Subject: Robot vacuum cleaner for our brand customers

Hello,

We mould plastics and assemble small appliances. Several of our brand customers want a round robot vacuum cleaner to sell under their own names, for flats with hard floors and short rugs. We plan to build 100,000 a year.

It has to go under sofas and between chair legs: at most 85 mm high, 410 mm across everything, and 4.2 kg empty. It should clean for 3 hours on a charge at 22 W, from a 14.4 V battery, and travel at 0.25 m/s or more. For rugs we want 6 kPa of suction. It must cross door sills of 12 mm, take a 100 N knock on its front, stay off stairs and stop when it is picked up. The top will rub against furniture and has to stand up to that.

It should hold at least half a litre of dirt, up to 0.35 kg. Owners want to see the dirt without opening anything, empty it without touching the filter, and clear out hair without tools.

It must work with the dock that we already make. This supplies 19 V, 1 A to two contact areas, each 22 mm across and 17 mm front to back. They are 77 mm apart between centres and lie 121.5 mm ahead of the machine's middle. An infrared beacon guides the robot in.

Our factory cost should stay under 60 dollars with the battery and without the dock. Our toolroom builds moulds with straight slides but no unscrewing cores, and we have no paint line.

Regards

The designer's answer:

**What a flat asks of the robot**

1. **Energy and loads.** 22 W for 3 h is 66 Wh. I allow 3.7 kg for the robot, so with 0.35 kg of dirt it weighs 40 N. If a rug resists with a tenth of that, the wheels must pull 4 N. At 0.28 m/s the full robot carries 0.16 J. Stopped in 3.5 mm, that is 45 N on average, so the 100 N knock is about twice the mean.

**Bin, battery and blower in one low body**

2. **The bin is a rear drawer.** A bin above the brush housing, whose roof is 39 mm up, would have about 39 mm left under the top of an 85 mm body. Half a litre would then cover 128 cm², which the blower and its duct need. The rear bay gives the bin nearly full height.

3. **The pack lies flat ahead of the axle.** Four 18650 cells give about 37 Wh, too little. Eight give 14.4 V × 5.2 Ah = 75 Wh in a layer 19.5 mm thick, and balance the bin. I estimate 54 kg·mm of nose weight with the bin empty; full, the bin takes back 0.35 × 105 = 37 kg·mm.

4. **The top is bought glass.** Without a paint line, a glossy plastic top would be bare and soft. A 4 mm toughened disc, printed black behind, resists rubbing better. PC-ABS outgrows glass by about 0.27 mm at the bond's 104 mm radius over 40 K, so the adhesive is elastic and 0.5 mm thick.

**Keeping grip**

5. **Two driven wheels on the centre line** turn the round body on the spot. Tyres of 64 mm at 85 rpm give 0.28 m/s.

6. **Brushed motors and three gear stages.** Cost rules out brushless wheel motors. The ratio is (43/11)² × 32/9 = 54.3. Two stages would need a wheel of about 81 teeth, whose case would hang 5 mm above the floor; this one clears it by 12 mm even at its lowest screw. Rated torque is 0.1 N·m a wheel, so the pair pulls 6.2 N against the 4 N needed. At the 0.6 N·m peak the last teeth carry 47 N, about 36 MPa in acetal over a 5.4 mm face; it yields at some 65 MPa.

7. **The axle's bush reaches into the hollow wheel.** With 20 N on the tyre it carries 33 N, or 1 MPa over 4 × 8 mm.

8. **The gear case is the suspension arm.** It drops 21 mm, so the wheel can follow when the belly hangs on a sill. The spring pulls about 10.5 N on a 34 mm lever, which is 8.8 N at the tyre. The robot's weight exceeds this and holds the arm on its upper stop. At full drop a microswitch stops the drives.

9. **The front caster has a ramp.** Its 19.5 mm roller would butt against a 12 mm sill. The cup's ramp begins about 15 mm up and lifts the nose.

**Getting hair and dirt in, and out again**

10. **A roller of bristles and blades in a fixed housing.** A floating housing would ride over sills better, but needs a hinge and a flexible throat. I accept the drag for the cost. The mouth is 146 mm wide, and two side brushes feed it from the edges.

11. **The roller comes out by hand.** Its guard hooks in by two tongues and shuts on latches. The roller's tapered square tilts 10° out of a flared socket. A 385 motor drives it at 6:1 and 1,330 rpm; two ball bearings carry the output gear.

12. **Air is filtered before the blower.** It passes the bin, mesh, foam and HEPA filter, then a flat duct. Sending dirt through the impeller would wear it. The blower alone is brushless, because it runs at 18,000 rpm for hours.

13. **The filter swings up with the bin's lid**, leaving an open well to empty through. Clear PC shows the dirt.

**Knocks, stairs and the dock**

14. **A floating bumper** moves back 3.5 mm. Two sprung levers break light beams, so the controller can tell left from right.

15. **Sensors.** Three cliff sensors look down through the front half, five proximity boards look out through the bumper, and four receivers watch for the beacon. The nickel-plated pads lie where the dock's contacts are.

**Power and leads**

16. The pack gives 1.5 A at 22 W and at most 6.9 A, through an 8.5 A plug, an 8 A fuse and a 10 A switch. Looms plug in round the main board. The pack's leads have a slack loop, so that it can be unplugged from below.

**What the moulds and machines make**

- PC-ABS, moulded: chassis with 3.5 mm walls and ribs, top shell, hatch, bumper. Walls have 0.6° of draft, and all colour is in the plastic.
- ABS, moulded: roller housing, guard, ducts, wheel hubs, filter frame.
- PA6-GF30, moulded: gear cases and wheel covers, which hold shaft centres.
- Acetal, moulded: gears, caster, levers, catch.
- PC, moulded: bin, lenses, bumper window. The receivers' panes are die-cut.
- TPE, moulded: tyres, side brush hubs over their bristles, roller blades over their core.
- The scraper is extruded rubber cut to length. Gaskets are die-cut foam.
- Axles and headed pins are cold-headed, pads stamped, springs coiled.
- Bought: motors, blower, pack, glass, bearings, switches, speaker, HEPA filter, dowels and screws.
- Moulded threads would need unscrewing cores, so 66 tapping screws go into plain cored holes.

**Order of assembly and service**

1. Build the wheel modules, side gearboxes and roller housing on the bench.
2. Fit pads, caster, cliff sensors, receivers, speaker and power switch in the open chassis.
3. Screw in the modules, then the blower and ducts.
4. Fit proximity boards, main board and levers; plug in the looms.
5. Slide in the bin and close the shell with six screws from below. Its bosses have 0.35 mm of room all round for unequal shrinkage.
6. Hang the bumper and screw on its lower strip.
7. From below, fit pack, hatch, roller, guard and side brushes. These come off again without opening the shell.

**Against the brief**

The model still lacks all the changes that this list asks for before release.

- Height 85 mm: met, 75 mm. Width 410 mm: met, 330 mm over the bumper, about 343 mm over the side bristles and 370 mm on the diagonal through one of them.
- Mass 4.2 kg: met, 3.7 kg.
- 3 h at 22 W and 14.4 V: met with a new pack, 75/22 = 3.4 h. Boost drains it faster. That cleaning needs only 22 W isn't shown: the blower takes 14 W, and at rated torque the other drives give out 8.3 W before motor losses. The draw has to be measured on floor and rug; above 25 W the blower must run slower.
- 0.25 m/s: met, 0.28 m/s.
- 6 kPa: the blower is rated for it at 29,000 rpm; suction at the mouth is to be tested.
- 12 mm sills: missed from rest, with a run-up to be tested. The nose rises, but the clamp strip runs 2.6 mm above the floor and drags. With a full bin a square edge takes 19 N × 25 mm = 0.48 N·m a wheel. A peak of 0.45 N·m would fall 0.03 short; 0.6 N·m leaves 0.12 a wheel, or 7.5 N for the pair, against drag. This takes 0.79 A a motor, less than the 0.94 A that it draws when stalled at 12 V, and puts 8 W into its winding. The controller allows that for 2 s in any 20, which would warm even 5 g of copper by only 8 K. From rest, the edge also asks for a friction coefficient of 1.25 at the wheels, which I can't count on from TPE, so the robot needs a run-up. Before release the tyres need deeper, softer lugs that hook over the edge. The two rows of lugs are staggered, so an edge meets a lug of one row in each gap of the other: pattern, depth and hardness have to be worked out in trials.
- 100 N knock: to be tested.
- Stairs: to be tested. No cliff sensor looks behind, so the robot may reverse only over floor that it has just crossed.
- Stop when lifted: a switch on each wheel; to be tested.
- Rubbing on top: to be tested. Glass covers the top out to a radius of 145.5 mm; the rim, the button and the bumper's upper edge are bare plastic.
- Half a litre: met, about 0.59 litre. With 0.35 kg in the bin the caster is lightly loaded, and a start at full rated torque would tip the robot back. The controller must ramp its starts.
- Visible dirt, untouched filter: met.
- Hair cleared without tools: met for the roller and the side brushes, which come off by hand; missed for the caster and the drive wheels, which come out only when the robot is opened. Before release the caster must pull out by hand, and its roller out of the cup. A snap for the stem in place of its clip, and open seats for the axle, have to be worked out; the caster's hold when the robot is lifted is to be tested. Wheels that come off by hand need new hubs, axles and wells: will the buyer accept opening the robot for these?
- Dock: pad position and flat width met; contact and homing are to be tested. Charging takes 0.8 A × 16.8 V = 13.4 W and the electronics 1.7 W, which leaves 3.9 of the dock's 19 W for converter losses; these are to be measured. The bent ends take 1.6 mm of each pad's width, so pads of 22 mm would leave only 20.4 mm flat. They are 22 + 1.6 = 23.6 mm overall. The caster's well is 46.8 mm wide, so that its wall stays clear of the pads' inner slots, and leaves about 3 mm round the cup.
- No paint: met, all colour is in the plastic. Straight slides: no piece has a moulded thread, but the roller's soft sleeve has undercut slots that twist along it. Whether it strips off the slides has to be tried in a sample mould.
- 100,000 a year: moulding and stamping suit it; line capacity is to be tested.
- 60 dollars: not costed; every piece and the assembly time have to be priced before release. Brushed motors, the fixed brush housing, shared left and right gears and plain screw holes serve it.

design.py (build123d, millimetres) builds the pieces and their assembly, and ends with product, the parts list, where each made piece names the folder of its shop programs. Its other words: bodies: what moves as one, the first standing still; joins: how the copies of a body hold; joints: a tree, each at 0 in the pose drawn; stops: copies that meet at the end of a range; couples: gears, screws, belts and cables; followers: pushed along until they touch; rolls: how it runs on the floor; springs: their two ends; cables: drawn only; order: each copy with the way it comes from, and how far; show: about six seconds of the product at work; along: threaded on before the wire is fixed; bends: pressed aside as the other moves; limbs: a latch, tab or flap that bends as part of its piece; yearly: how many are made in a year; spec: the ratings, loads, sizes and flows of such a product; drives: what moves each axis; tools: tool points with their payload. Part 1 of 5:

FILE: design.py
"""It stands on its wheels with its front toward -y; left is -x."""
import math
from functools import cache

from build123d import *


def polar(r, angle, at=(0, 0)):
    return (at[0] + r * math.cos(math.radians(angle)), at[1] + r * math.sin(math.radians(angle)))


def both(*points):
    """Each point on the left and on the right."""
    return [(s * p[0], *p[1:]) for p in points for s in SIDES]


DRAFT = 0.6  # on every moulded wall
SHUT_OFF = 3  # and on the edges of a notch, where the halves of a mould close on each other
SIDES = (-1, 1)  # left, right
PILOT = {2.2: 1.75, 2.6: 2.1, 2.9: 2.3}  # cored holes for tapping screws
PASS = {2.2: 2.5, 2.6: 2.9, 2.9: 3.2}  # their clearance holes

# Wheel drop switch, as sold
DROP_SWITCH_HX = -5.4  # lever's hinge along x
DROP_SWITCH_HY = 5.3  # lever's hinge above the mounting holes
DROP_SWITCH_REACH = 10.8  # lever's length from its hinge
DROP_SWITCH_LIFT = 12.5  # lever's slope at rest
DROP_SWITCH_WIDE = 3.2  # lever width
DROP_SWITCH_ROLLER = 0  # roller diameter, 0 for a plain lever
DROP_SWITCH_RISE = 0  # roller's axis above the lever
DROP_SWITCH_L = 12.8  # case length
DROP_SWITCH_H = 6.5  # case height
DROP_SWITCH_T = 5.8  # case thickness
DROP_SWITCH_BELOW = 1.5  # mounting holes above the case's foot
DROP_SWITCH_PITCH = 6.5  # between the mounting holes
DROP_SWITCH_HOLE = 2  # mounting hole
DROP_SWITCH_PX = -1.5  # plunger from the middle, along x
DROP_SWITCH_PD = 1.6  # plunger diameter
DROP_SWITCH_TX = [-5.08, 0, 5.08]  # terminals along x
DROP_SWITCH_TERM_W = 1.2  # terminal width
DROP_SWITCH_TERM_L = 3.5  # terminal length
DROP_SWITCH_TERM_T = 0.5  # terminal thickness
DROP_SWITCH_EYE = 0  # hole in the terminal, 0 for none

# Speaker, as sold
SPEAKER_D = 28  # outside diameter
SPEAKER_H = 5  # depth over all
SPEAKER_RIM = 2  # width of the gasket on the rim
SPEAKER_RIM_H = 0.6  # gasket thickness
SPEAKER_TRAY = 2.6  # basket depth, rim to floor
SPEAKER_FLOOR = 22  # diameter of the basket's floor
SPEAKER_CUP = 13.5  # magnet cup diameter
SPEAKER_VENT = 2.2  # vents in the floor

# Power switch, as sold
ROCKER_L = 21  # rim length, in front of the panel
ROCKER_W = 15  # rim width
ROCKER_RIM = 2  # rim thickness
ROCKER_CUT_L = 19.2  # cut-out length
ROCKER_CUT_W = 13  # cut-out width
ROCKER_PANEL_MIN = 0.8  # thinnest panel
ROCKER_PANEL_MAX = 2.5  # thickest panel
ROCKER_DEPTH = 12.5  # body depth behind the panel's front, without the tabs
ROCKER_TILT = 10  # tilt of the rocker to either side
ROCKER_TAB_W = 4.8  # width of the push-on tabs
ROCKER_TAB_L = 7.5  # length of the tabs
ROCKER_TABS = [[0, 0], [7, 0]]  # tabs' places, x and y

# Belly and chassis
BODY_R, HEIGHT = 162, 75
WALL, LEDGE_T, RIB_T = 3.5, 2.5, 2.3
BELLY = 10  # ground clearance
BEVEL_R, BEVEL_TOP = 137, 19  # the bevel round sides and rear
RAMP_R, RAMP_TOP = 108, 17  # the ramp under the nose
STEP_R, LEDGE_R, LEDGE_Z = 148.5, 155.2, 21  # the ledge that the bumper strip slides under
SHOULDER = ((147.8, 4.7), (175, 14.3))  # the face behind each end of the bumper
FRONT_WALL_R, LOW_WALLS, HIGH_WALLS = (152.4, 155.1), [(22, 36), (62.5, 79)], [(4.2, 7), (41.4, 63)]  # degrees from the side
SEAM_Z = 40  # chassis to top shell
WING_ANGLE, WING_R = 39, 160  # the flank is set back here for the bin's wings
WELLS = [*both((59.5, -114.5), (147.5, 17.8)), (-120.2, 73.7), (120.2, 76.5)]  # shell screws
WELL_D, WELL_TOP, WELL_WALL = 7.2, 54, 1.9  # depth
SHELL_BOSS_D, SHELL_SEAT_D, SHELL_PASS = 6.2, 6.9, 3.5  # seats and screw holes have room for both mouldings to shrink apart
BRUSH_AT = (101.5, -92)
DISH_R, DISH_Z, HUB_WELL_D, HUB_WELL_Z = 29, 14.2, 24, 17
HUB_RING_D, HUB_BOSS_D, HUB_BOSS_Z = 27, 31.4, 19.5  # a step round each hub's well, and a boss under the ledge
DIMPLES = [((98.5, -108), 6, RAMP_TOP - 0.2), ((120.3, -88.3), 4, LEDGE_Z + 0.5)]  # place, size and the height of its floor
WHEEL_WELL = [(94.2, -38), (113, -38), (113, -47.3), (135, -47.3), (135, 17), (118.5, 17), (118.5, 33.6), (94.2, 33.6)]
WELL_CHAMFER, WELL_RAMP_W = 0.7, 2.5
COLLAR = (92, 137.4, -64, 35.8)  # the wheel cover's seat
COLLAR_Z, COLLAR_WALL = 23.5, 2.2
COVER_EARS = [(141.5, -14), (103, 40.2), (87.6, -4)]
CASTER_AT, CASTER_WELL_D, CASTER_WELL_Z, SOCKET_Z = (0, -119.5), 46.8, 33, 44
PAD_AT, PAD_L, PAD_W, PAD_T = (38.5, -121.5), 23.6, 17, 0.4  # the bent ends leave 22 of the length flat
PANEL, PANEL_Z, SEAM_W = (19, 53.5, -134, -109), 10.6, 0.5  # the level ground of each charging pad
PAD_RAMP = ((26.5, 50.5, -131), (20.5, 56, -149))  # the lead-in for the dock's contact: from, to and y at its foot and at its top
PAD_CORNER = 1.2
PAD_TAB_W, PAD_TAB_L, PAD_BEND_R = 14, 3, 0.4
HATCH, HATCH_T = (78.5, -107, -17.3), 2.8  # half width, front, rear
HATCH_SCREW, HATCH_BOSS_D, HATCH_BOSS_Z = (29.4, -99.3), 9, 14.6
HATCH_TAB_X, HATCH_TAB_W = 45, 12
LABEL_FIELD = (51, -90, -21)
PACK = (149, 67, 19.5)  # eight 18650 cells side by side
PACK_BAY, PACK_Y, PACK_ROOF, PACK_LEAD = (PACK[0] + 1, PACK[1] + 1), -57.8, 32.8, (-56, -33)
PACK_WIRES = [("red", 3, 2.1), ("white", 0, 1.1), ("black", -3, 2.1)]  # plus, thermistor and minus: place and size
PLUG_Z, PLUG_SIZE = PACK_ROOF + 3, (9.9, 5.2, 24.8)  # Micro-Fit 3.0, three ways, mated
FLOOR_Z, ROOF_Z, RIB_TOP = BELLY + WALL, PACK_ROOF + WALL, 47
CORNER_ROUND, ROOT_ROUND = 1.2, 1  # inside corners: among the chassis's ribs, and at the feet of other walls and bosses
RIB_INSET = RIB_T / 2 + (RIB_TOP - ROOF_Z) * math.tan(math.radians(DRAFT)) - WALL  # the outermost ribs go on from the walls of the pack's bay
RIB_X, RIB_Y = PACK_BAY[0] / 2 - RIB_INSET, PACK_Y - PACK_BAY[1] / 2 + RIB_INSET
# Ribs: the height of their top, and those of the right half, each from (x, y) to (x, y)
PACK_RIBS = RIB_TOP, [*(((x, RIB_Y), (x, -48)) for x in (10, 22, 38.5, 55, 66)), ((RIB_X, -82), (RIB_X, -48)), ((0, RIB_Y), (66, RIB_Y)), *(((0, y), (RIB_X, y)) for y in (-82, -71, -59, -48))]
NOSE_RIBS = RIB_TOP, [*(((x, RIB_Y), (x, y)) for x, y in ((38.5, -122), (46.5, -110.5), (55, -122), (66, -102.5))), ((38.5, -102.5), (66, -102.5)), ((24, -110.5), (55, -110.5)),
                      ((RIB_X, -71), (106, -71)), ((86, -71), (86, -79)), ((106, -71), (106, -64)), ((96, -71), (96, -64))]
BOW_RIBS = 38.5, [((38.5, -122), (38.5, -140)), ((55, -122), (55, -135)), ((23, -130), (55, -130)), ((106, -71), (122, -71)), ((114, -71), (114, -64)), ((122, -71), (122, -64))]
WAIST_RIBS = ROOF_Z, [*(((x, -21), (x, 0)) for x in (36, 57, 68)), ((RIB_X, -26), (RIB_X, 0)), *(((36, y), (RIB_X, y)) for y in (-7.5, 0))]
KEEL_RIBS = 25.5, [((0, -4.5), (36, -4.5)), ((0, -12.5), (36, -12.5)), ((8, -21), (8, 5.5)), ((27, -21), (27, -4.5))]
SEAT_RIBS = COLLAR_Z, [((RIB_X, y), (92, y)) for y in (-59, -48, -31, -21)]
BAY = [(97.8, 64.8), (99.9, 112), (125, 139), (125, 180)]  # the right edge of the bin's bay
BAY_TOP = 58.8  # the bin's deck rides on the bay walls
DETENT_WINDOW, DETENT_SEAT = (100.8, 104.4, 73.7, 83), 18
DETENT_Y, DETENT_PROP = sum(DETENT_WINDOW[2:]) / 2, (105.7, 52)  # x and z where the finger leans on the chassis
SPEAKER_AT, SPEAKER_Z, SPEAKER_HOLES = (123, 54), 19, (5, 4.8, 2)  # holes: count, circle, size
SPEAKER_SCREWS, SPEAKER_TOP = [polar(15.8, a, SPEAKER_AT) for a in (115, 295)], SPEAKER_Z + SPEAKER_RIM_H + 0.5
SPEAKER_SCREW, SPEAKER_FLANGE = (2.2, 6.5), (6, 0.6)  # washer heads reach over the speaker's rim
CLIFFS = [(149.8, -90), (150.6, -14.5), (150.6, -165.5)]  # radius, angle
CLIFF_L, CLIFF_W, CLIFF_SEAT = 26, 8, 30
CLIFF_EAR, CLIFF_EAR_D = (-16, -1), 4.8  # a screw through this ear holds each housing in its pocket
CLIFF_EARS = [polar(CLIFF_EAR[0], a + 90, polar(r - CLIFF_EAR[1], a)) for r, a in CLIFFS]
EYES = [(140, -90), (144, -69), (144, -111), (147, -30.5), (147, -149.5)]  # proximity boards
EYE_Z, EYE_BOARD, SENSOR_X, SENSOR_Y = 40, (24, 10.5, 1.0), 6.9, 2.9
EYE_HOOD_L, EYE_BORE = 10, 4.2
PANE, PANE_Z, LENS_D, LENS_WEDGE = (9.4, 5.6, 1.2), 1.8, 4.6, 28  # the wedge turns each beam 17 degrees inward, so that both meet on the floor
RECEIVERS, RECEIVER_R, RECEIVER_Z = (-101.5, -78.5, 146, 34), 153.2, 41  # for dock and remote: a pair in front and one in each rear flank
RECEIVER_BOARD, RECEIVER_HOLE, RECEIVER_PLUG_X = (20, 9.6, 1.0), (-7, -2.2), 6.6
RECEIVER_PANE, RECEIVER_PANE_R = (18, 17, 1), 160.2
CLIFF_TOP = CLIFF_SEAT + 1.5 + EYE_BOARD[2]
ROCKER_ANGLE, ROCKER_R, ROCKER_Z = 156.2, 156.2, SEAM_Z - ROCKER_CUT_W / 2  # the power switch sits in a niche

# Top shell
SHELL_WALL, FLANK_WALL, PLATE_R, PLATE_T = 2.6, 3, 146.5, 4
PLATE_GAP, RIM_R = 1, 148.5  # the glass has room in its rim
BOND_R, BOND_T = (98, 110), 0.5  # a channel for the elastic adhesive under the glass
CEILING = HEIGHT - PLATE_T - SHELL_WALL
FRONT_CEILING, FRONT_PLATE = CEILING - 0.9, [(43, -27), (43, -8), (90, -8), (90, -68), (BODY_R, -68), (BODY_R, -BODY_R)]  # it is thicker where it backs the bumper
SKIRT_R, SKIRT_Z, SKIRT_SPANS = 147.3, 57, [(33, 66)]
SHELF_R, SHELF_Z, SHELF_SPLIT = 158, 70.5, 69.4  # the shelf that the bumper's cap lies on
EAVE_R = 156.5  # the edge over the bin
BUTTON_AT, BUTTON_D, BUTTON_TRAVEL = (0, -85), 18, 0.3
LAMP_AT, LAMP_D = (0, -66), 4
VENT_ANGLES, VENT_W, VENT_TOP = [20.2 + 1.6 * k for k in range(6)], 3.3, 56
FLANK_END = (-1, WING_ANGLE - 0.2)  # at their top, the flanks begin so far behind the shoulder and end at this angle

# Bumper
BUMPER_R, BUMPER_WALL, BUMPER_TRAVEL = 165, 3, 3.5
BUMPER_END = ((150, -0.5), (175, 5.8))
STRIP_Z, BUMPER_Z, CAP_Z, CAP_TOP, CAP_R = 17.9, 20.7, 64, 72.9, RIM_R + BUMPER_TRAVEL  # heights
STRIP_R, STRIP_SCREW_R = 153.8, 160.4
STRIP_SCREWS = both(*(polar(STRIP_SCREW_R, -a) for a in (82, 38.7, 1.6)))
STRIP_RIBS = (79.7, 50.2, 23.5)
STRIP_NOTCHES = [(160.5, -97.2, -82.8), (160.5, -22, -7.2), (160.5, -172.8, -158), (157.6, -46, -33), (157.6, -147, -134)]  # radius, from, to
BAND_Z, BAND_R, BAND_T, BAND_CORNER = (36, 60), 163.35, 1.55, 4  # the infrared window
BAND_END, APERTURE_END = 24.4, 26.8  # degrees from the side: the window and its outermost apertures end square to the wall
FRONT_PEGS, SIDE_PEGS, PEG_D, PEG_VEE = both((16, -153.9)), both((153.8, -9)), 3.4, 55  # the front pegs rest in vees, steep enough to centre the bumper against friction
RECEIVER_APERTURE = (21, 42)

# Bumper levers
LEVER_AT, LEVER_TIP, LEVER_Z, LEVER_H, LEVER_PIN_D = (24, -141), (58, -149), 56, 4, 4
LEVER_SPRING_X, LEVER_SPRING_Y, LEVER_SPRING_D = 38, (-142, -131), 4.6
BEAM_AT, FLAG_GAP = (14, -118), 0.8

# Drive wheels
TYRE_D, TYRE_W, TRACK = 64, 18, 213
TYRE_STRETCH = 1.2  # its bore is so much under the rim
LUGS, LUG_W, LUG_H, TREAD_ANGLE, RIM_D = 18, 4.8, 1.8, -93, 47
AXLE_AT, AXLE_D, AXLE_SHOULDER_D, AXLE_HEX = (0, TYRE_D / 2), 4, 5, 6  # (y, z)
AXLE_X = (99, 125.6, 128.8, 130.9)  # inner end, collar from and to, outer end
AXLE_END = (3.6, 10)  # the knurled end is stepped down, so that it passes the bush
PIVOT_AT, PIVOT_D, DROP_ANGLE = (-41, 28), 3, 30
ARM_X, ARM_SPLIT, ARM_WALL = (116, 131), 117.8, 1.6
BUSH_D, BUSH_L, BUSH_FLANGE, MOTOR_SEAT = 8, 6, (12, 2), 1.5  # the bush below its flange, and the wall under a motor screw
WHEEL_MODULE, WHEEL_TEETH, WHEEL_SHIFT = 0.6, (11, 43), 0.4  # two like stages
FINAL_MODULE, FINAL_TEETH, FINAL_SHIFT = 0.8, (9, 32), 0.45  # and a coarser one at the axle
WHEEL_STEP, FINAL_STEP = WHEEL_MODULE * sum(WHEEL_TEETH) / 2, FINAL_MODULE * sum(FINAL_TEETH) / 2
TRAIN_ANGLE = 161  # from the axle toward the motor
WHEEL_TRAIN = [AXLE_AT, *(polar(FINAL_STEP + k * WHEEL_STEP, TRAIN_ANGLE, AXLE_AT) for k in range(3))]  # axle, two pins, motor
FIRST_GEAR_X, SECOND_GEAR_X, AXLE_GEAR_X = (118.1, 120.1, 123.5), (120.4, 123.2, 129), (123.6, 129)  # the faces widen with the load
GEAR_W, GEAR_RISE, GEAR_PIN_D, WEB_T, BACKLASH = 3.2, 3.7, 2, 1.8, 0.1
GATE_R, GATE_GROOVE = 4.5, (3, 0.4)  # a gear is fed on its web; the first wheel gear's stub runs in a groove of the arm plate (width, depth)
GEAR_PIN_SEAT, ARM_PIN_X = GEAR_PIN_D + 0.02, (116.7, 130.7)  # each pin lies between two blind seats
ARM_R, ARM_NOSE_R = 15.5, 13.2
ARM_SCREWS = [polar(17.2, a, AXLE_AT) for a in (-90, 71)] + [(-53, 33.2)]
SPRING_EYE, COVER_EYE, SPRING_EYE_D = (-31, 61.5), (23, 55.5), 2.4  # the spring hooks into the arm and the cover
SPRING_EYE_X, COVER_EYE_X = ARM_SPLIT + 1, 120.3  # the cover's eye stands further out, and keeps the spring off the tyre
WHEEL_SPRING_D, WHEEL_SPRING_WIRE = 5.6, 0.65
WHEEL_MOTOR = (24.4, 30.8, 2, 6, 17)  # 370 can: diameter, length, shaft, its length, between the screws
ENCODER_T, MAGNET, MAGNET_GAP = 1.0, (11, 2), 2.8
COVER_TOP, COVER_WALL = 67.8, 2
DROP_SWITCH_AT = (-17.3, 42.9)

# Side brushes
SIDE_MODULE, SIDE_TEETH, SIDE_SHIFT = 0.5, (9, 50), 0.45
SIDE_STEP, SIDE_ANGLE = SIDE_MODULE * sum(SIDE_TEETH) / 2, 220
SIDE_TRAIN = [polar(k * SIDE_STEP, SIDE_ANGLE, BRUSH_AT) for k in range(3)]
SIDE_EAR_U = (-18.6, 2 * SIDE_STEP + 16)
SIDE_EARS = [polar(u, SIDE_ANGLE, BRUSH_AT) for u in SIDE_EAR_U]
SIDE_Z, SIDE_RIM, SIDE_WALL, SIDE_R, SIDE_NOSE_R = 24, 33.8, 1.6, 15, 12.8
SIDE_GEAR_Z, SIDE_GEAR_W, SIDE_PIN_Z = 26, 2.8, (24.6, 34.6)
SLEEVE_D, SLEEVE_Z, SPINDLE_D, SQUARE = 11.8, 18, 8.6, 6
SIDE_MOTOR = (24.4, 18.3, 2, 6, 17)  # 310 can
HUB_D, HUB_Z, HUB_CAP_D = 21, (5, 15.6), 8.6
FINGER_R, FINGER_W, FINGER_T, FINGER_Z, FINGER_DROOP = 28, 5.6, 3.8, 9.7, 7.2
TUFT_R, TUFT_SWEEP, TUFT_W = 66, 16.2, 17
TUFT_ROOT = (20, 3.8, 1.8)  # from, wide, thick
TUFT_STRANDS = 11

# Caster
CUP_D, CUP_Z, CUP_WALL, CASTER_TRAIL = 40.6, (5.5, 30), 2.6, 8
CUP_RAMP, CUP_HEEL_Z, CHEEK_X = (4.5, 15.6), 11.5, 14.5  # the ramp leads when it drives, and lifts the nose onto a 15 mm step
BARREL_D, BARREL_END_D, BARREL_L, BARREL_PIN_D = 19.5, 15, 22.4, 2.5
STEM_D, STEM_Z = 4, 22

# Roller, its hood, guard and drive
ROLLER_Y, ROLLER_Z, ROLLER_R = 33, 17.6, 17.55
CORE_X, CORE_D, CORE_BORE, CORE_FLAT = (-72.2, 67.6), 13.2, 9.6, 3.9
SLEEVE_R, ROW_FOOT = 9, (7.4, 8.1, 14.5)  # the blades' sleeve, and the foot of a bristle row in it: radii and half angle; the tufts stand in strips, not in holes of their own
ROWS, ROW_TWIST, BLADE_ANGLE, BLADE_R, ROW_TUFTS, ROW_TUFT_D = 4, 85, -15, 16.2, 25, 2.6
SHIELD_D, SHIELD_T, PLUG_L, ROLLER_PIN_D = 20.6, 2.2, 9, 3
BLOCK_X, BLOCK_W, BLOCK_CHAMFER, ROLLER_PIN_X = (75, 81.6), 12, 0.7, (62.5, 80.5)
SQUARE_BAND, SQUARE_END, SQUARE_TILT = (1.4, 2.6), 4.4, 13  # the square bears on this band of its socket, and can tilt about it
GUARD, GUARD_Z, GUARD_WALL = (-80.6, 85.5, 9, 64), 5, 1.8
MOUTH = (-75.2, 70.6, 13, 46.5)
MOUTH_X = (MOUTH[0] + MOUTH[1]) / 2
GUARD_SCREWS = [(MOUTH_X + x, 57.2) for x in (-60.8, -21.9, 21.9, 60.8)]
LATCH_X, LATCH_W, THUMB_W, THUMB_Y = [MOUTH_X + s * 41.7 for s in SIDES], 24, 14, 65.8
CLAMP_Y, CLAMP_Z, SILL_Z, SILL_RELIEF = 50.8, 2.6, 22.6, 1.6
CLAMP_SEAT_Z, CLAMP_BOSS_D = 4.7, 6.2  # the screws' heads lie above the clamp's sole
TONGUE_X, TONGUE_W, TONGUE_L, TONGUE_T = (-73, 80), 8, 3.25, 1.8
HOOD_X, HOOD_R, HOOD_WALL, HOOD_Z, HOOD_BACK, HOOD_TOP = (-80.7, 74.6), 19.4, 2, 10.2, 63.7, 70.3
HOOD_ROUND = 0.9  # in its inside corners, clear of the throat
HOOD_KNEE = 17  # from this height its rear wall leans forward to the guard's sill
GUARD_BACK, LATCH_T, LATCH_BARB = HOOD_BACK - HOOD_WALL - 0.25, 1, 1.05
HOOD_EARS, HOOD_EAR_Z = [(-30, 5.4), (62, 5.4), (90, 54)], 19.5
THROAT = (-72, 68, 23, 36)  # x and z of the dirt's way into the bin
PORT = (-44, 44, 60.6, 66)  # and of the clean air's way out
GASKET_T, GASKET_W, THROAT_BED, PORT_BED = 3, 4, 0.65, 0.75  # foam, squeezed by a third in beds of the hood's wall
THIN_FOAM, THIN_GAP, BLOWER_GASKET_T = 1.5, 1, 2  # under the lid and the filter, and on the blower
ROLLER_MODULE, ROLLER_TEETH = 0.6, (12, 36, 16, 32, 32)  # pinion, compound gear, idler, output
ROLLER_U = [0, 19.2, 33.6, 48]  # output, idler, compound gear and motor along the gear case
ROLLER_TRAIN_ANGLE, ROLLER_CASE_X, ROLLER_CASE_R, ROLLER_PLATE_T = 130, -91.5, 13.3, MOTOR_SEAT
ROLLER_PIN_Z = (0.5, 10.5)
ROLLER_CASE_SCREWS = [(20, 16), (17, -16), polar(16.7, -35, (ROLLER_U[3], 0))]
ROLLER_GEAR_Z = ROLLER_PLATE_T + GEAR_RISE + 0.35
HUB_BEARING, HUB_BEARING_Z = (12, 14, 18, 4), 1  # 6701-2RS: bore, inner ring, outside, width
STUB_BEARING, STUB_BEARING_Z = (3, 4.3, 7, 3), 6.9  # 683
ROLLER_MOTOR = (27.7, 37.8, 2.3, 6, 16)  # 385 can

# Blower and ducts
BLOWER_AT, BLOWER_D, BLOWER_Z, BLOWER_EYE_D = (20, -4.5), 66, (40.5, 55.6), 28
BLOWER_EARS, BLOWER_POST_Z = [polar(38, a, BLOWER_AT) for a in (290, 180, 345)], 40.5
OUTLET_ANGLE, OUTLET_OFFSET, OUTLET_REACH, OUTLET_Z = 20, 23, 34, 48.2
OUTLET_AT = polar(OUTLET_REACH, OUTLET_ANGLE, polar(OUTLET_OFFSET, OUTLET_ANGLE + 90, BLOWER_AT))
EXHAUST_L, EXHAUST_SIZE, EXHAUST_WALL, EXHAUST_SADDLE = 106, (21.4, 17.4), 1.6, 101
DUCT_Z, DUCT_TOP, DUCT_WALL, DUCT_EARS = 57, 68, 1.6, both((53, 55))
DUCT_BACK = HOOD_BACK - HOOD_WALL - 1.75  # a second port gasket lies between the duct and the hood's wall
SPACER = (3.6, 2.8, 4)  # each blower screw is tightened on a tube in its grommet

# Dust bin
BIN_R, BIN_WALL, BIN_GAP, BIN_TOP, BIN_WING = 163, 2.2, 0.5, 59, 39.7
DECK_Z, DECK_X, LID_Z, LID_T = 61, 103.2, 66, 2
BIN_POSTS, BIN_POST_D, BIN_NOTCH_W = both((66.5, 143)), 7.6, 5.4
BIN_RAIL, CELL_POSTS = (1.2, 1, 102), both((29.5, 142))  # the rebate along each lower edge: width, depth and end
CELL = [(36, 162), (32.5, 135)]  # the wall round the catch, at the rim and at its front corner
CATCH_X, CATCH_Y, CATCH_Z, CATCH_TRAVEL, CATCH_SPRING_AT = 17.6, (140.4, 157), 42, 3, (0, 149.5)
RUNNER_X, RUNNER_Y, RUNNER_Z, RUNNER_PLAY = 20.1, (145.3, 151.7), 23, 0.1  # a runner at each side of the catch slides between two ribs
CATCH_SPRING_D, CATCH_SEAT_Z, HOOK_Y, HOOK_W, HOOK_TOP = 7, 19, (142, 146), 16, 70.3
FILTER, FILTER_Z = (54.5, 79.5, 127), 49  # half width, front, rear
FLANGE, FLANGE_T, FILTER_SWING = 4.5, 1.4, 1.2  # the frame swings out with the lid, and has more room at its ends
WELL_RIM = FLANGE + 2.5  # the outside of the filter's well, from the frame
WELL_X = FILTER[0] + FILTER_SWING + WELL_RIM
FILTER_TAB_W, FILTER_BARB, FILTER_RIBS = 14, 0.4, (11.5, 34.5)
PANES, PANE_Y = [(-50.5, -19.5), (-15.5, 15.5), (19.5, 50.5)], (82, 124.5)
MESH_T, FOAM_T, HEPA_T, HEPA_SEAL_T = 0.3, 3, 7, 1.5
FRAME_WALL, FRAME_FLOOR = 1.4, 1.6
FLANGE_Z = DECK_Z - FLANGE_T  # the frame's top is level with the deck
HINGE_AT, HINGE_Y, HINGE_D, LID_PIN_D = (67.5, 64.6), (80, 90, 103, 113), 5.6, 2
CLIP_Y, CLIP_X, LIP_Z, CLIP_BEND = (85, 108.6), -75, 62.9, 5
FLAP_AT, FLAP_X, FLAP_PIN_D = (68.7, 39.6), (-74, 70), 2.4
TOOL_AT, TOOL_ANGLE, TOOL_COLLAR = (-78.5, 110), 225, 5.5

# Main board
BOARD_Z, BOARD_T, TACT_H = 50, 1.6, 5
BOARD_TOP = BOARD_Z + BOARD_T
BOARD = [(73, -48), (73, -92), (51, -103), (51, -116), (36, -127)]
BOARD_SCREWS, BOARD_RESTS = both((66, -54), (14, -103)), [*both((54, -82)), (0, -76), (0, -50)]
SOCKETS = {  # x, y, turn
    "left wheel": (-67.5, -69, 90), "right wheel": (67.5, -69, 270), "left side brush": (-67, -84.5, 90), "right side brush": (67, -84.5, 270),
    "left cliff": (-55, -93, 0), "right cliff": (55, -93, 0), "front cliff": (-30, -107, 0), "middle eye": (30, -107, 0),
    "left eye": (-43, -112, 90), "right eye": (43, -112, 90), "far left eye": (-43, -98, 0), "far right eye": (43, -98, 0),
    "battery": (-44, -60, 180), "power switch": (-32, -60, 180), "roller": (-21, -53.5, 0), "blower": (13, -53.5, 0), "speaker": (26, -53.5, 0), "pads": (0, -110, 0),
    "left receiver": (-33, -114, 0), "right receiver": (33, -114, 0), "left rear receiver": (-56.5, -62, 0), "right rear receiver": (56.5, -62, 0),
}

# Springs and places that follow from the sizes above
WHEEL_SPRING_HOOK = 4.4  # from an eye's middle to the coils
WHEEL_SPRING_L = math.dist((SPRING_EYE_X, *SPRING_EYE), (COVER_EYE_X, *COVER_EYE)) - 2 * WHEEL_SPRING_HOOK
LEVER_SPRING_L, CATCH_SPRING_L = LEVER_SPRING_Y[1] - LEVER_SPRING_Y[0], BIN_TOP - 1.8 - CATCH_SEAT_Z
LEVER_SPRING_WIRE, CATCH_SPRING_WIRE = 0.4, 0.55
MOTOR_BACK = ARM_X[0] - WHEEL_MOTOR[1]
WHEEL_X, DOWN_TRAIN = (TRACK - TYRE_W) / 2, TRAIN_ANGLE + 180
ROLLER_X = sum(CORE_X) / 2


# ---------------------------------------------------------------- sketches and features


def whole(half):
    """The corners of a symmetric outline from those of its right half."""
    return [*half, *((-x, y) for x, y in reversed(half) if x)]


def outline(points, r=0):
    turn = sum(a[0] * b[1] - b[0] * a[1] for a, b in zip(points, [*points[1:], points[0]]))
    with BuildSketch() as sketch:
        Polygon(*(points if turn > 0 else points[::-1]), align=None)
        if r:
            fillet(sketch.vertices(), r)
    return sketch.face()


def rect(x0, x1, y0, y1, r=0):
    return outline([(x0, y0), (x1, y0), (x1, y1), (x0, y1)], r)


def oblong(at, length, width, angle=0, r=0):
    return rect(-length / 2, length / 2, -width / 2, width / 2, r).moved(Location((*at, 0), angle))


def bar(a, b, width):
    return oblong(((a[0] + b[0]) / 2, (a[1] + b[1]) / 2), math.dist(a, b), width, math.degrees(math.atan2(b[1] - a[1], b[0] - a[0])))


def disc(d, at=(0, 0), bore=0):
    with BuildSketch() as sketch:
        with Locations(at):
            Circle(d / 2)
            if bore:
                Circle(bore / 2, mode=Mode.SUBTRACT)
    return sketch.face()


def discs(d, places):
    return [disc(d, p[:2]) for p in places]


def contour(*points):
    """A closed outline of lines and arcs: a point in a list of its own is the middle of an arc."""
    runs = [run for run in zip(points, [*points[1:], points[0]], [*points[2:], *points[:2]]) if not isinstance(run[0], list)]
    with BuildSketch() as sketch:
        make_face([Edge.make_three_point_arc(a, b[0], c) if isinstance(b, list) else Edge.make_line(a, b) for a, b, c in runs])
    return sketch.face()


def sector(r0, r1, a0, a1):
    mid = (a0 + a1) / 2
    return contour(polar(r0, a0), polar(r1, a0), [polar(r1, mid)], polar(r1, a1), polar(r0, a1), [polar(r0, mid)])


def wrap(*circles):
    """The outline of a band round circles (centre, radius), given anticlockwise."""
    ways = [math.degrees(math.atan2(q[1] - p[1], q[0] - p[0]) - math.acos((r - s) / math.dist(p, q))) for (p, r), (q, s) in zip(circles, [*circles[1:], circles[0]])]
    points = []
    for (p, r), before, after in zip(circles, [ways[-1], *ways], ways):
        points += [polar(r, before, p), [polar(r, before + (after - before) % 360 / 2, p)], polar(r, after, p)]
    return contour(*points)


def merged(plus, minus=(), within=None):
    """One sketch: the faces in plus, less those in minus."""
    with BuildSketch() as sketch:
        add(list(plus))
        if minus:
            add(list(minus), mode=Mode.SUBTRACT)
        if within:
            add(within, mode=Mode.INTERSECT)
    return sketch.faces()


def prisms(faces, z0, z1, draft=0, on=Plane.XY):
    """Faces extruded from z0 to z1 along the normal of a plane; they keep their size at z0 and narrow by the draft."""
    solids = []
    for face in faces if isinstance(faces, list) else [faces]:
        solid = Solid.extrude(face.moved(Location((0, 0, z0))), (0, 0, z1 - z0))
        if draft:
            walls = [f for f in solid.faces() if abs(f.normal_at().Z) < 0.5]
            solid = solid.draft(walls, Plane((0, 0, z0), z_dir=(0, 0, z1 - z0)), draft)
        solids.append(solid.moved(on.location))
    return solids


def cored(d, places, z0, z1, on=Plane.XY):
    """Cores holes that narrow by the draft from z0 to z1, and have the size d in the middle."""
    pocket(discs(d + abs(z1 - z0) * math.tan(math.radians(DRAFT)), places), z0, z1, DRAFT, on)


def pad(faces, z0, z1, draft=0, on=Plane.XY):
    add(prisms(faces, z0, z1, draft, on))


def pocket(faces, z0, z1, draft=0, on=Plane.XY):
    add(prisms(faces, z0, z1, draft, on), mode=Mode.SUBTRACT)


def basin(face, z0, z1, draft, r, on=Plane.XY):
    """A prism like those above, with its far end rounded: as a pocket it leaves no sharp corner at its floor."""
    solid = prisms(face, z0, z1, draft)[0]
    return solid.fillet(r, solid.faces().sort_by(Axis.Z)[-1 if z1 > z0 else 0].edges()).moved(on.location)


def turned(*profile, at=(0, 0), arc=(0, 360)):
    """A profile of (radius, z) revolved about an upright axis."""
    face = contour(*profile).moved(Plane.XZ.location)
    return Solid.revolve(face, arc[1] - arc[0], Axis.Z).moved(Location((*at, 0), arc[0]))


def lead_in(d, places, z, way, on=Plane.XY):
    """Chamfers the mouths of holes that open at z, upward (way = 1) or downward (-1)."""
    low = z - 0.4 * way
    add([turned((0, low), (d / 2 - 0.1, low), (d / 2 + 0.3, z), (0, z), at=p).moved(on.location) for p in places], mode=Mode.SUBTRACT)


def inside_corners(shape):
    """The edges at which two faces meet in a sharp inside corner."""
    normals, corners = {}, ShapeList()
    for face in shape.faces():
        for edge in face.edges():
            normal = face.normal_at(edge @ 0.5)
            if edge in normals and normals[edge].cross(normal).dot(edge % 0.5) > 0.5:
                corners.append(edge)
            normals[edge] = normal
    return corners


def plumb(edges):
    """Those of the edges that run up and down, give or take their draft."""
    return edges.filter_by(lambda edge: abs((edge % 0.5).Z) > 0.95)


def at_height(edges, z):
    """Those of the edges that lie at the height z."""
    return edges.filter_by(lambda edge: all(abs((edge @ u).Z - z) < 0.01 for u in (0, 0.5, 1)))


def reach(edge):
    """How far the middle of an edge lies from the body's axis."""
    return math.hypot((edge @ 0.5).X, (edge @ 0.5).Y)


def lofted(*levels):
    """A ruled solid through (face, z)."""
    return Solid.make_loft([face.outer_wire().moved(Location((0, 0, z))) for face, z in levels], ruled=True)


def mirrored(shape):
    """The left-hand piece of a right-hand one."""
    with BuildPart() as left:
        add(shape.mirror(Plane.YZ))
    return left.part


def facing(point, z_dir, x_dir=None):
    return Plane(origin=point, x_dir=x_dir, z_dir=z_dir).location


FRONT = Plane((0, 0, 0), (1, 0, 0), (0, -1, 0))  # sketches of (x, z), extruded toward -y
UP, DOWN = (0, 0, 1), (0, 0, -1)


# ---------------------------------------------------------------- chassis


def ahead_of(line, t=0):
    """All that lies in front of a slanted line on each side, and t behind it."""
    (x0, y0), (x1, y1) = line
    return outline(whole([(x1, -190), (x1, y1 + t), (x0, y0 + t)]))


def tangent(r, angle, length, width, out=0, along=0, corner=0):
    """A rectangle that lies along the rim."""
    return oblong(polar(along, angle + 90, polar(r + out, angle)), length, width, angle + 90, corner)


def pad_ramp(s, t=0, above=False):
    """What lies above or below the lead-in in front of a charging pad, raised by t."""
    (a0, a1, y0), (b0, b1, y1) = PAD_RAMP
    level = HEIGHT if above else PANEL_Z - 1
    with BuildPart() as ramp:
        pad(outline([(s * (a0 + t), y0), (s * (a1 - t), y0), (s * (b1 - t), y1), (s * (b0 + t), y1)]), PANEL_Z + t, LEDGE_Z + t, -DRAFT)
        add(prisms(outline([(y0, PANEL_Z + t), (y1, RAMP_TOP + 0.5 + t), (y1, level), (y0, level)]), -BODY_R, BODY_R, on=Plane.YZ), mode=Mode.INTERSECT)
    return ramp.part


@cache
def ground(t):
    """The space under the belly, raised by t: flat middle, bevel, front ramp and a dish for each side brush."""
    bevel, ramp = (BEVEL_TOP - BELLY) / (BODY_R - BEVEL_R), (RAMP_TOP - BELLY) / (STEP_R - RAMP_R)
    brush = math.degrees(math.atan2(BRUSH_AT[1], BRUSH_AT[0]))
    x0, x1, y0, y1 = PANEL
    with BuildPart() as space:
        add(turned((RAMP_R - 5, 0), (STEP_R + 1, 0), (STEP_R + 1, RAMP_TOP + ramp + t), (RAMP_R - 5, BELLY - 5 * ramp + t), arc=(-180 - brush, brush)))
        for s in SIDES:  # each pad stands on level ground, with a lead-in for the dock's contact
            pocket(rect(s * (x0 + t), s * (x1 - t), y0 + t, y1 - t, 2), PANEL_Z + t, PANEL_Z + t + 8, -4)
            add(pad_ramp(s, t, above=True), mode=Mode.SUBTRACT)
        add(turned((0, 0), (BODY_R + 4, 0), (BODY_R + 4, BEVEL_TOP + 4 * bevel + t), (BEVEL_R, BELLY + t), (0, BELLY + t), arc=(90, 450)))
        add([turned((0, 1), (DISH_R + 1, 1), (DISH_R + 1, BELLY - 0.5 + t), [(20, DISH_Z - 1.2 + t)], (10, DISH_Z + t), (0, DISH_Z + t), at=p) for p in both(BRUSH_AT)])
    return space.part


def hatch_outline(t):
    half, front, rear = HATCH
    return rect(-half - t, half + t, front - t, rear + t, 5 + t)


def housings(t):
    """The caster's well and the pack's bay, grown by t"""
    return [
        *prisms(disc(CASTER_WELL_D + 2 * t * LEDGE_T / WALL, CASTER_AT), BELLY - 1, CASTER_WELL_Z + t, DRAFT),
        *prisms(oblong((0, PACK_Y), PACK_BAY[0] + 2 * t, PACK_BAY[1] + 2 * t, 0, 2 + t), PACK_ROOF + t, BELLY - 1, -DRAFT),
    ]


@cache
def underside(t):
    """The space under the chassis with its shallow recesses and screw wells, grown by t."""
    thin, ledge = t * WELL_WALL / WALL, t * LEDGE_T / WALL
    with BuildPart() as recess:
        add(ground(t + HATCH_T))
        add(prisms(hatch_outline(t), 1, 30), mode=Mode.INTERSECT)
    with BuildPart() as space:
        add([ground(t), recess.part])
        pad(merged([ahead_of(SHOULDER, t)], [disc(2 * (STEP_R - t))]), LEDGE_Z + ledge, 2, -DRAFT)
        pad(discs(HUB_WELL_D + 2 * t, both(BRUSH_AT)), HUB_WELL_Z + t, 2, -DRAFT)
        pad(discs(WELL_D + 2 * thin, WELLS), BELLY - 1, WELL_TOP + ledge, DRAFT)
        pad(discs(HATCH_BOSS_D + 0.5 + 2 * thin, both(HATCH_SCREW)), 2, HATCH_BOSS_Z + t)
    return space.part


def posts(places, top, d=5.6):
    return prisms(discs(d, places), top, BELLY, -DRAFT)


def pilots(places, top, screw, depth):
    """Cored holes for tapping screws, each with a lead-in."""
    r = PILOT[screw] / 2 + 0.04
    return [turned((0, top - depth), (r - depth * math.tan(math.radians(DRAFT)), top - depth), (r, top - 0.4), (r + 0.4, top), (r + 0.4, top + 1), (0, top + 1), at=p) for p in places]


def bay_outline():
    return outline(whole(BAY), CORNER_ROUND)


def on_receiver(angle, along=0, out=0):
    """A point of the receiver board that stands at this angle."""
    return polar(along, angle + 90, polar(RECEIVER_R + out, angle))


def ribs(top, lines):
    """Ribs on both sides. All lean alike, so that a lower one is thicker at its top."""
    wide = RIB_T + 2 * (RIB_TOP - top) * math.tan(math.radians(DRAFT))
    return prisms([oblong((s * (x0 + x1) / 2, (y0 + y1) / 2), abs(x1 - x0) + wide, abs(y1 - y0) + wide) for (x0, y0), (x1, y1) in lines for s in SIDES], top, BELLY, -DRAFT)


def chassis_frame():
    """Ribs stiffen the roof that the pack hangs under, the nose, which takes the knocks, and the floor round its openings"""
    x0, x1, y0, y1 = COLLAR
    with BuildPart() as frame:
        add([*housings(WALL), *(rib for field in (PACK_RIBS, NOSE_RIBS, BOW_RIBS, WAIST_RIBS, KEEL_RIBS, SEAT_RIBS) for rib in ribs(*field))])
        # seats of the wheel covers, each with a wall that closes its front
        collars = [f for s in SIDES for f in merged([rect(s * x0, s * x1, y0, y1)], [rect(s * (x0 + COLLAR_WALL), s * (x1 - COLLAR_WALL), y0 + COLLAR_WALL, y1 - COLLAR_WALL)])]
        pad(collars, BELLY, COLLAR_Z, DRAFT)
        pad([outline([(s * x, y0 + y) for x, y in ((x0, -1.4), (x1 - 12, -1.4), (x1 - 10, -0.4), (x1, -0.4), (x1, 2.05), (x0, 2.05))]) for s in SIDES], BELLY, COVER_TOP, DRAFT)
        pad(oblong((0, RIB_Y - 3), 32, 7), CASTER_WELL_Z + WALL, BELLY, -DRAFT)  # ties the caster's well to the pack's bay
        add(posts([CASTER_AT], SOCKET_Z, 9))
        pad(disc(2 * BODY_R), 5, FLOOR_Z)
        corners = inside_corners(frame.part)
        socket_foot = corners.filter_by(GeomType.CIRCLE).sort_by(Axis.Z)[-1:]
        fillet(plumb(corners) + at_height(corners, FLOOR_Z) + at_height(corners, ROOF_Z) + socket_foot, CORNER_ROUND)
    return frame.part


def chassis_webs():
    """Rims behind the bumper and on the caster's well, and webs between posts"""
    rim = [sector(STEP_R - WALL + 0.6, STEP_R - 0.4, a, a + 20) for a in (-84.6, -115.4)]
    collar = disc(CASTER_WELL_D + 2 * LEDGE_T - 1, CASTER_AT, CASTER_WELL_D - 1)
    # webs tie posts to the walls beside them, where a slit would be left
    low = [*zip(both(SIDE_EARS[1]), WELLS), *zip(both(SIDE_EARS[0]), both(polar(-EYE_BOARD[0] / 2, EYES[3][1] + 90, polar(*EYES[3]))))]
    high = [(WELLS[-2], on_receiver(RECEIVERS[2], RECEIVER_PLUG_X, -5)), (WELLS[-1], on_receiver(RECEIVERS[3], *RECEIVER_HOLE))]
    high += [(on_receiver(a, RECEIVER_HOLE[0], -6), on_receiver(a, *RECEIVER_HOLE)) for a in RECEIVERS[:2]]
    webs = [solid for top, ties in ((SIDE_RIM - 3, low), (BOW_RIBS[0] - 0.5, high)) for solid in prisms([bar(*tie, 2.6) for tie in ties], top, BELLY, -DRAFT)]
    return [*webs, *prisms(rim, BOW_RIBS[0], BELLY, -DRAFT), *prisms(collar, BOW_RIBS[0] + 1, CASTER_WELL_Z + 1, -DRAFT)]

@cache
def make_chassis():
    x0, x1 = COLLAR[:2]
    rim_z = BEVEL_TOP + WALL
    (bx0, by0), (bx1, by1) = BAY[:2]
    flanks = [sector(STEP_R - 0.2, BODY_R, 0, WING_ANGLE), sector(STEP_R - 0.2, BODY_R, 180 - WING_ANGLE, 180)]
    wings = [sector(WING_R - WALL, WING_R, a, a + 12) for a in (WING_ANGLE - 0.4, 168.4 - WING_ANGLE)]
    side_walls = merged(flanks, [ahead_of(SHOULDER), *merged([disc(2 * (BODY_R - WALL))], [ahead_of(SHOULDER, WALL)])])
    plan = merged([*merged([disc(2 * BODY_R)], [ahead_of(SHOULDER), sector(WING_R, 170, WING_ANGLE, 180 - WING_ANGLE)]), disc(2 * LEDGE_R)], discs(5.2 + 2 * BUMPER_TRAVEL, STRIP_SCREWS))  # six bays stop the bumper's lower edge
    with BuildPart() as chassis:
        add(underside(WALL))
        add(prisms(plan, 5, HEIGHT), mode=Mode.INTERSECT)
        # flanks, and the walls of the bin's bay
        add([*prisms(side_walls, BELLY, rim_z), *prisms(side_walls, rim_z, SEAM_Z, DRAFT)])
        bay_wall = whole([(bx0 + 2.8, by0 - 2.8), (bx1 + 2.8, by1 - 1.2), (bx1 + 7.6, by1 + 4), (bx1 + 5, by1 + 6.5), (bx1 - 5, by1 + 6.5)])
        add([*prisms(wings, BELLY, rim_z), *prisms(wings, rim_z, BAY_TOP, DRAFT), *prisms(outline(bay_wall), BELLY, BAY_TOP, DRAFT)])
        # the wall behind the bumper, which carries the top shell's shelf
        for top, spans in ((EYE_Z - 2, LOW_WALLS), (SHELF_Z - SHELL_WALL, HIGH_WALLS)):
            pad([sector(*FRONT_WALL_R, a, b) for start, end in spans for a, b in ((-end, -start), (start - 180, end - 180))], LEDGE_Z + LEDGE_T - 0.5, top, DRAFT)
        # these walls, the rear screw wells and the wheel covers' rear posts have rounded feet
        add(posts(both(*COVER_EARS), COLLAR_Z))
        corners = inside_corners(chassis.part)
        rear = corners.filter_by(lambda edge: WELLS[2][1] - 1 < (edge @ 0.5).Y < by1 + 4 and reach(edge) < WING_R - 1)
        nose = corners.filter_by(lambda edge: (edge @ 0.5).Y < BRUSH_AT[1] and abs(reach(edge) - FRONT_WALL_R[0]) < 0.01)
        fillet(rear + nose, ROOT_ROUND)
        # screw posts and rests
        add([
            *posts(both(*SIDE_EARS), SIDE_RIM - SIDE_WALL), *posts(HOOD_EARS, HOOD_EAR_Z),
            *posts(BOARD_SCREWS, BOARD_Z), *posts(BOARD_RESTS, BOARD_Z, 3.6), *posts(BLOWER_EARS, BLOWER_POST_Z, 5.2),
            *posts(both(HATCH_SCREW), 24, 6), *posts(SPEAKER_SCREWS, SPEAKER_TOP, 5), *posts(both(LEVER_AT), LEVER_Z, 7),
            *posts([on_receiver(a, *RECEIVER_HOLE) for a in RECEIVERS], RECEIVER_Z, 4.8), *posts(CLIFF_EARS, CLIFF_SEAT, CLIFF_EAR_D),
        ])
        pad(disc(SPEAKER_D + 3.4, SPEAKER_AT, SPEAKER_D - 4), SPEAKER_TOP, BELLY, -DRAFT)
        pad(tangent(ROCKER_R + 0.5, ROCKER_ANGLE, ROCKER_L + 7, 5), SEAM_Z, BELLY, -DRAFT)
        pad([rect(s * (DETENT_WINDOW[0] - 1), s * (DETENT_WINDOW[1] + 1.8), DETENT_WINDOW[2] - 1.8, DETENT_WINDOW[3] + 1.8) for s in SIDES], DETENT_SEAT, BELLY, -DRAFT)
        pad([tangent(r, a, CLIFF_L + 4, CLIFF_W + 3.6, corner=3) for r, a in CLIFFS], CLIFF_SEAT, RAMP_TOP - 3, -DRAFT)
        pad([tangent(r, a, 3.6, 4.6, along=k * (EYE_BOARD[0] / 2 + 0.4)) for r, a in EYES for k in SIDES], EYE_Z + 7, BELLY, -DRAFT)
        pad([tangent(RECEIVER_R, a, 1.6, 7.4, -2.7, RECEIVER_PLUG_X) for a in RECEIVERS], RECEIVER_Z + 1, BELLY, -DRAFT)  # a rest with a fence
        # a saddle for each lever's spring and one for the exhaust duct
        sx, sy = LEVER_SPRING_X, LEVER_SPRING_Y[1]
        pad([f for s in SIDES for f in merged([rect(s * (sx - 3.9), s * (sx + 3.9), sy - 3, sy + 1.5)], [rect(s * (sx - 2.6), s * (sx + 2.6), sy - 4, sy)])], LEVER_Z + LEVER_H + 1, BELLY, -DRAFT)
        pad([rect(s * (sx - 2.8), s * (sx + 2.8), sy - 2.6, sy + 0.5) for s in SIDES], LEVER_Z + (LEVER_H - LEVER_SPRING_D) / 2 - 0.1, BELLY, -DRAFT)
        pad(oblong(polar(EXHAUST_SADDLE, OUTLET_ANGLE, OUTLET_AT), 1.6, 14, OUTLET_ANGLE), OUTLET_Z - exhaust_size(EXHAUST_SADDLE)[1] / 2, BELLY, -DRAFT)
        # keepers at both ends of each pivot pin, and a prop behind each bin detent
        pad([oblong((s * x, PIVOT_AT[0]), 1.6, 5) for s in SIDES for x in (x0 - 0.9, x1 + 0.9)], PIVOT_AT[1] + 2, BELLY, -DRAFT)
        pad([oblong((s * x, PIVOT_AT[0]), 2, 4.9) for s in SIDES for x in (x0, x1)], COLLAR_Z, BELLY, -DRAFT)
        pad([rect(s * DETENT_PROP[0], s * 119, DETENT_Y - 0.8, DETENT_Y + 0.8) for s in SIDES], DETENT_PROP[1], BELLY, -DRAFT)
        # a rib that keeps each drop switch on its pegs
        pad([oblong((s * (COLLAR[0] - 6.6), DROP_SWITCH_AT[0] - 2.4), 1.4, 3.6) for s in SIDES], DROP_SWITCH_AT[1] + 2, BELLY, -DRAFT)
        add([*chassis_webs(), chassis_frame()])
        add(underside(0), mode=Mode.SUBTRACT)
        add([well.fillet(ROOT_ROUND, well.edges().group_by(Axis.Z)[-1]) for well in housings(0)], mode=Mode.SUBTRACT)
        pad(disc(10, CASTER_AT), CASTER_WELL_Z + 1, CASTER_WELL_Z - 0.5)  # the caster's thrust face
        pad(merged(discs(HUB_BOSS_D, both(BRUSH_AT)), [disc(2 * STEP_R - 2)]), LEDGE_Z + 0.5, HUB_BOSS_Z)
        add([pad_ramp(s) for s in SIDES], mode=Mode.SUBTRACT)
        # openings
        pocket(bay_outline(), BELLY - 0.2, HEIGHT, -DRAFT)
        pocket(rect(GUARD[0] - 0.4, GUARD[1] + 0.4, GUARD[2] - 0.25, by0 + 5, 2), BELLY - 0.2, HEIGHT, -DRAFT)
        add([
            *prisms([outline([(s * x, y) for x, y in WHEEL_WELL], 1.4) for s in SIDES], BELLY - 1, BELLY + 7),
            *prisms([outline([(s * x, y) for x, y in WHEEL_WELL], 1.4) for s in SIDES], BELLY + WELL_CHAMFER, BELLY - 0.1, -45),
            lofted((rect(ROLLER_CASE_X - 0.3, GUARD[0], ROLLER_Y - 11.2, ROLLER_Y + 11.2), BELLY - 0.1), (rect(ROLLER_CASE_X - 0.4, GUARD[0], ROLLER_Y - 14.4, ROLLER_Y + 13.3), BELLY + WALL + 0.1)),
            *prisms([rect(s * DETENT_WINDOW[0], s * DETENT_WINDOW[1], *DETENT_WINDOW[2:]) for s in SIDES], BELLY, BAY_TOP + 1, -DRAFT),
            *prisms(discs(SPEAKER_HOLES[2], [SPEAKER_AT, *(polar(SPEAKER_HOLES[1], 360 / SPEAKER_HOLES[0] * k - 90, SPEAKER_AT) for k in range(SPEAKER_HOLES[0]))]), BELLY - 1, SPEAKER_Z),
            *prisms(disc(SPEAKER_D + 0.3, SPEAKER_AT), SPEAKER_Z, SPEAKER_Z + 2),
            *prisms([tangent(r, a, CLIFF_L, CLIFF_W, corner=1.5) for r, a in CLIFFS], LEDGE_Z, SEAM_Z, -DRAFT),
            *prisms([tangent(r, a, CLIFF_L, CLIFF_W, corner=1.5) for r, a in CLIFFS], LEDGE_Z, BELLY, -DRAFT),
            *prisms(discs(SLEEVE_D + 0.8, both(BRUSH_AT)), BELLY, LEDGE_Z),
            *prisms([oblong((s * PAD_AT[0] + k * (PAD_L / 2 - 0.4), PAD_AT[1]), 1.2, PAD_TAB_W + 0.4) for s in SIDES for k in SIDES], BELLY, PANEL_Z + WALL + 0.3),
            *prisms([rect(s * HATCH_TAB_X - HATCH_TAB_W / 2 - 0.5, s * HATCH_TAB_X + HATCH_TAB_W / 2 + 0.5, HATCH[2] - 3.7, HATCH[2] + WALL + 0.1) for s in SIDES], BELLY + WALL, SEAM_Z, -DRAFT),
            *prisms([rect(s * HATCH_TAB_X - HATCH_TAB_W / 2 - 0.5, s * HATCH_TAB_X + HATCH_TAB_W / 2 + 0.5, HATCH[2] - 3.7, HATCH[2]) for s in SIDES], BELLY, BELLY + WALL),
            *prisms(oblong(PACK_LEAD, 13, 11, 0, 2), PACK_ROOF - 1, PACK_ROOF + 4, -DRAFT),  # the pack's plug is drawn down through here
            *prisms(tangent(ROCKER_R + 4, ROCKER_ANGLE, ROCKER_L + 3, 8), rim_z, SEAM_Z + 1, -DRAFT),
            *prisms(tangent(ROCKER_R, ROCKER_ANGLE, ROCKER_CUT_L, 8), SEAM_Z - ROCKER_CUT_W, SEAM_Z + 1, -DRAFT),
            *prisms([tangent(r, a, EYE_BOARD[0] + 0.3, EYE_BOARD[2] + 0.2) for r, a in EYES], EYE_Z, EYE_Z + 8, -DRAFT),
            *prisms([tangent(RECEIVER_R, a, 4, RECEIVER_BOARD[1] + 0.3, 0, RECEIVER_PLUG_X) for a in RECEIVERS], RECEIVER_Z, RECEIVER_Z + 2),
        ], mode=Mode.SUBTRACT)
        add([
            *(solid for at, d, z in DIMPLES for solid in prisms(discs(d, both(at)), z, BELLY, -DRAFT)), *prisms(discs(HUB_RING_D, both(BRUSH_AT)), BELLY, HUB_WELL_Z - 1),
            *prisms([rect(s * PAD_RAMP[1][0], s * (PANEL[1] - 1), PANEL[2] - SEAM_W, PANEL[2]) for s in SIDES], BELLY, PANEL_Z + 1.7),  # the panel's seam crosses the lead-ins
            *prisms(discs(SHELL_PASS, WELLS), WELL_TOP - 1, WELL_TOP + 4), *prisms(discs(SHELL_SEAT_D, WELLS), WELL_TOP + LEDGE_T - 0.6, WELL_TOP + 4),
            *prisms(disc(STEM_D + 0.15, CASTER_AT), CASTER_WELL_Z - 2, SOCKET_Z + 1),
            *prisms(discs(LEVER_PIN_D + 0.2, both(LEVER_AT)), LEVER_Z + 0.1, LEDGE_Z, DRAFT),
            *pilots(both(*COVER_EARS), COLLAR_Z, 2.6, 9), *pilots(both(*SIDE_EARS), SIDE_RIM - SIDE_WALL, 2.6, 13), *pilots(HOOD_EARS, HOOD_EAR_Z, 2.6, 7.4),
            *pilots(BOARD_SCREWS, BOARD_Z, 2.6, 14), *pilots(BLOWER_EARS[:1], BLOWER_POST_Z, 2.6, 7), *pilots(BLOWER_EARS[1:], BLOWER_POST_Z, 2.6, 22), *pilots(SPEAKER_SCREWS, SPEAKER_TOP, 2.2, 7.2),
            *prisms(discs(PILOT[2.9], both(HATCH_SCREW)), HATCH_BOSS_Z - 1, 25), *pilots([on_receiver(a, *RECEIVER_HOLE) for a in RECEIVERS], RECEIVER_Z, 2.2, 17), *pilots(CLIFF_EARS, CLIFF_SEAT, 2.2, 6.5),
        ], mode=Mode.SUBTRACT)
        (x, y1), (_, y0) = WHEEL_WELL[1:3]
        for s in SIDES:  # a small ramp beside each arm's root
            section = [(x - 0.5, BELLY + WELL_CHAMFER), (x, BELLY + WELL_CHAMFER), (x + WELL_RAMP_W, BELLY + WALL - 1), (x + WELL_RAMP_W, BELLY + WALL), (x - 0.5, BELLY + WALL)]
            pad(outline([(s * u, z) for u, z in section]), -y1, 0.5 - y0, on=FRONT)
        lead_in(STEM_D + 0.15, [CASTER_AT], CASTER_WELL_Z - 0.5, -1)
        lead_in(LEVER_PIN_D + 0.2, both(LEVER_AT), LEVER_Z, 1)
    return chassis.part


@cache
def make_hatch():
    half, front, rear = LABEL_FIELD
    with BuildPart() as hatch:
        add(ground(HATCH_T))
        add(prisms(merged([hatch_outline(-0.25)], [disc(CASTER_WELL_D + 0.2, CASTER_AT)]), 5, 30), mode=Mode.INTERSECT)
        pad(discs(HATCH_BOSS_D, both(HATCH_SCREW)), BELLY, HATCH_BOSS_Z)
        add(ground(0), mode=Mode.SUBTRACT)
        pocket(discs(6.3, both(HATCH_SCREW)), BELLY - 1, HATCH_BOSS_Z - 1.8)
        pocket(discs(PASS[2.9], both(HATCH_SCREW)), BELLY, HATCH_BOSS_Z)
        pocket(rect(-half, half, front, rear, 1), BELLY - 1, BELLY + 0.2)  # the field for the labels
        y, z = HATCH[2], BELLY + WALL
        tab = outline([(y - 2, BELLY + 1), (y - 0.25, BELLY + 1), (y - 0.25, z + 0.1), (y + 1.2, z + 0.1), (y + 1.2, z + 1.3), (y - 1.95, z + 1.7)])
        for s in SIDES:
            pad(tab, s * HATCH_TAB_X - HATCH_TAB_W / 2, s * HATCH_TAB_X + HATCH_TAB_W / 2, on=Plane.YZ)
        pad([oblong((x, PACK_Y), 1.2, PACK[1] - 12) for x in (-60, -30, 0, 30, 60)], BELLY + 1, PACK_ROOF - PACK[2])  # ribs under the pack
    return hatch.part


def charging_pad(folded):
    """The pad's face lies on z = 0; a tab at each end passes through the floor and is folded over it."""
    t, r, x, top = PAD_T, PAD_BEND_R, PAD_L / 2, PAD_T + WALL
    inner, k = x - t, 1 - math.sqrt(0.5)
    foot = [(inner - r, t), [(inner - r * k, t + r * k)], (inner, t + r)]
    heel = [(x, t + r), [(x - (r + t) * k, (r + t) * k)], (inner - r, 0)]
    if folded:
        end = inner - r - PAD_TAB_L
        tip = [(inner, top - r), [(inner - r * k, top - r * k)], (inner - r, top), (end, top), (end, top + t), (inner - r, top + t), [(x - (r + t) * k, top + t - (r + t) * k)], (x, top - r)]
    else:
        end = top - r + math.pi / 2 * (r + t / 2) + PAD_TAB_L
        tip = [(inner, end), (x, end)]
    with BuildPart() as sheet:
        pad(oblong((0, 0), 2 * (inner - r), PAD_W, 0, PAD_CORNER), 0, t)
        tab = prisms(contour(*foot, *tip, *heel), -PAD_TAB_W / 2, PAD_TAB_W / 2, on=FRONT)[0]
        add([tab, tab.mirror(Plane.YZ)])
    return sheet.part


def make_charging_pad():
    return charging_pad(True)


def make_battery():
    with BuildPart() as pack:
        pad(rect(-PACK[0] / 2, PACK[0] / 2, 0, PACK[2], PACK[2] / 2 - 0.5), -PACK[1] / 2, PACK[1] / 2, on=FRONT)
        chamfer(pack.edges().group_by(Axis.Y)[0] + pack.edges().group_by(Axis.Y)[-1], 1)
    return pack.part


# ---------------------------------------------------------------- top shell


def crown(t):
    """The shell's section over the flanks, t inside its outer face."""
    return turned((0, SEAM_Z - t), (BODY_R - 0.2 - t, SEAM_Z - t), (BODY_R - 0.5 - t, 63), [(158 - 0.7 * t, 71.5 - 0.7 * t)], (149.5, HEIGHT - t), (0, HEIGHT - t), arc=(90, 450))
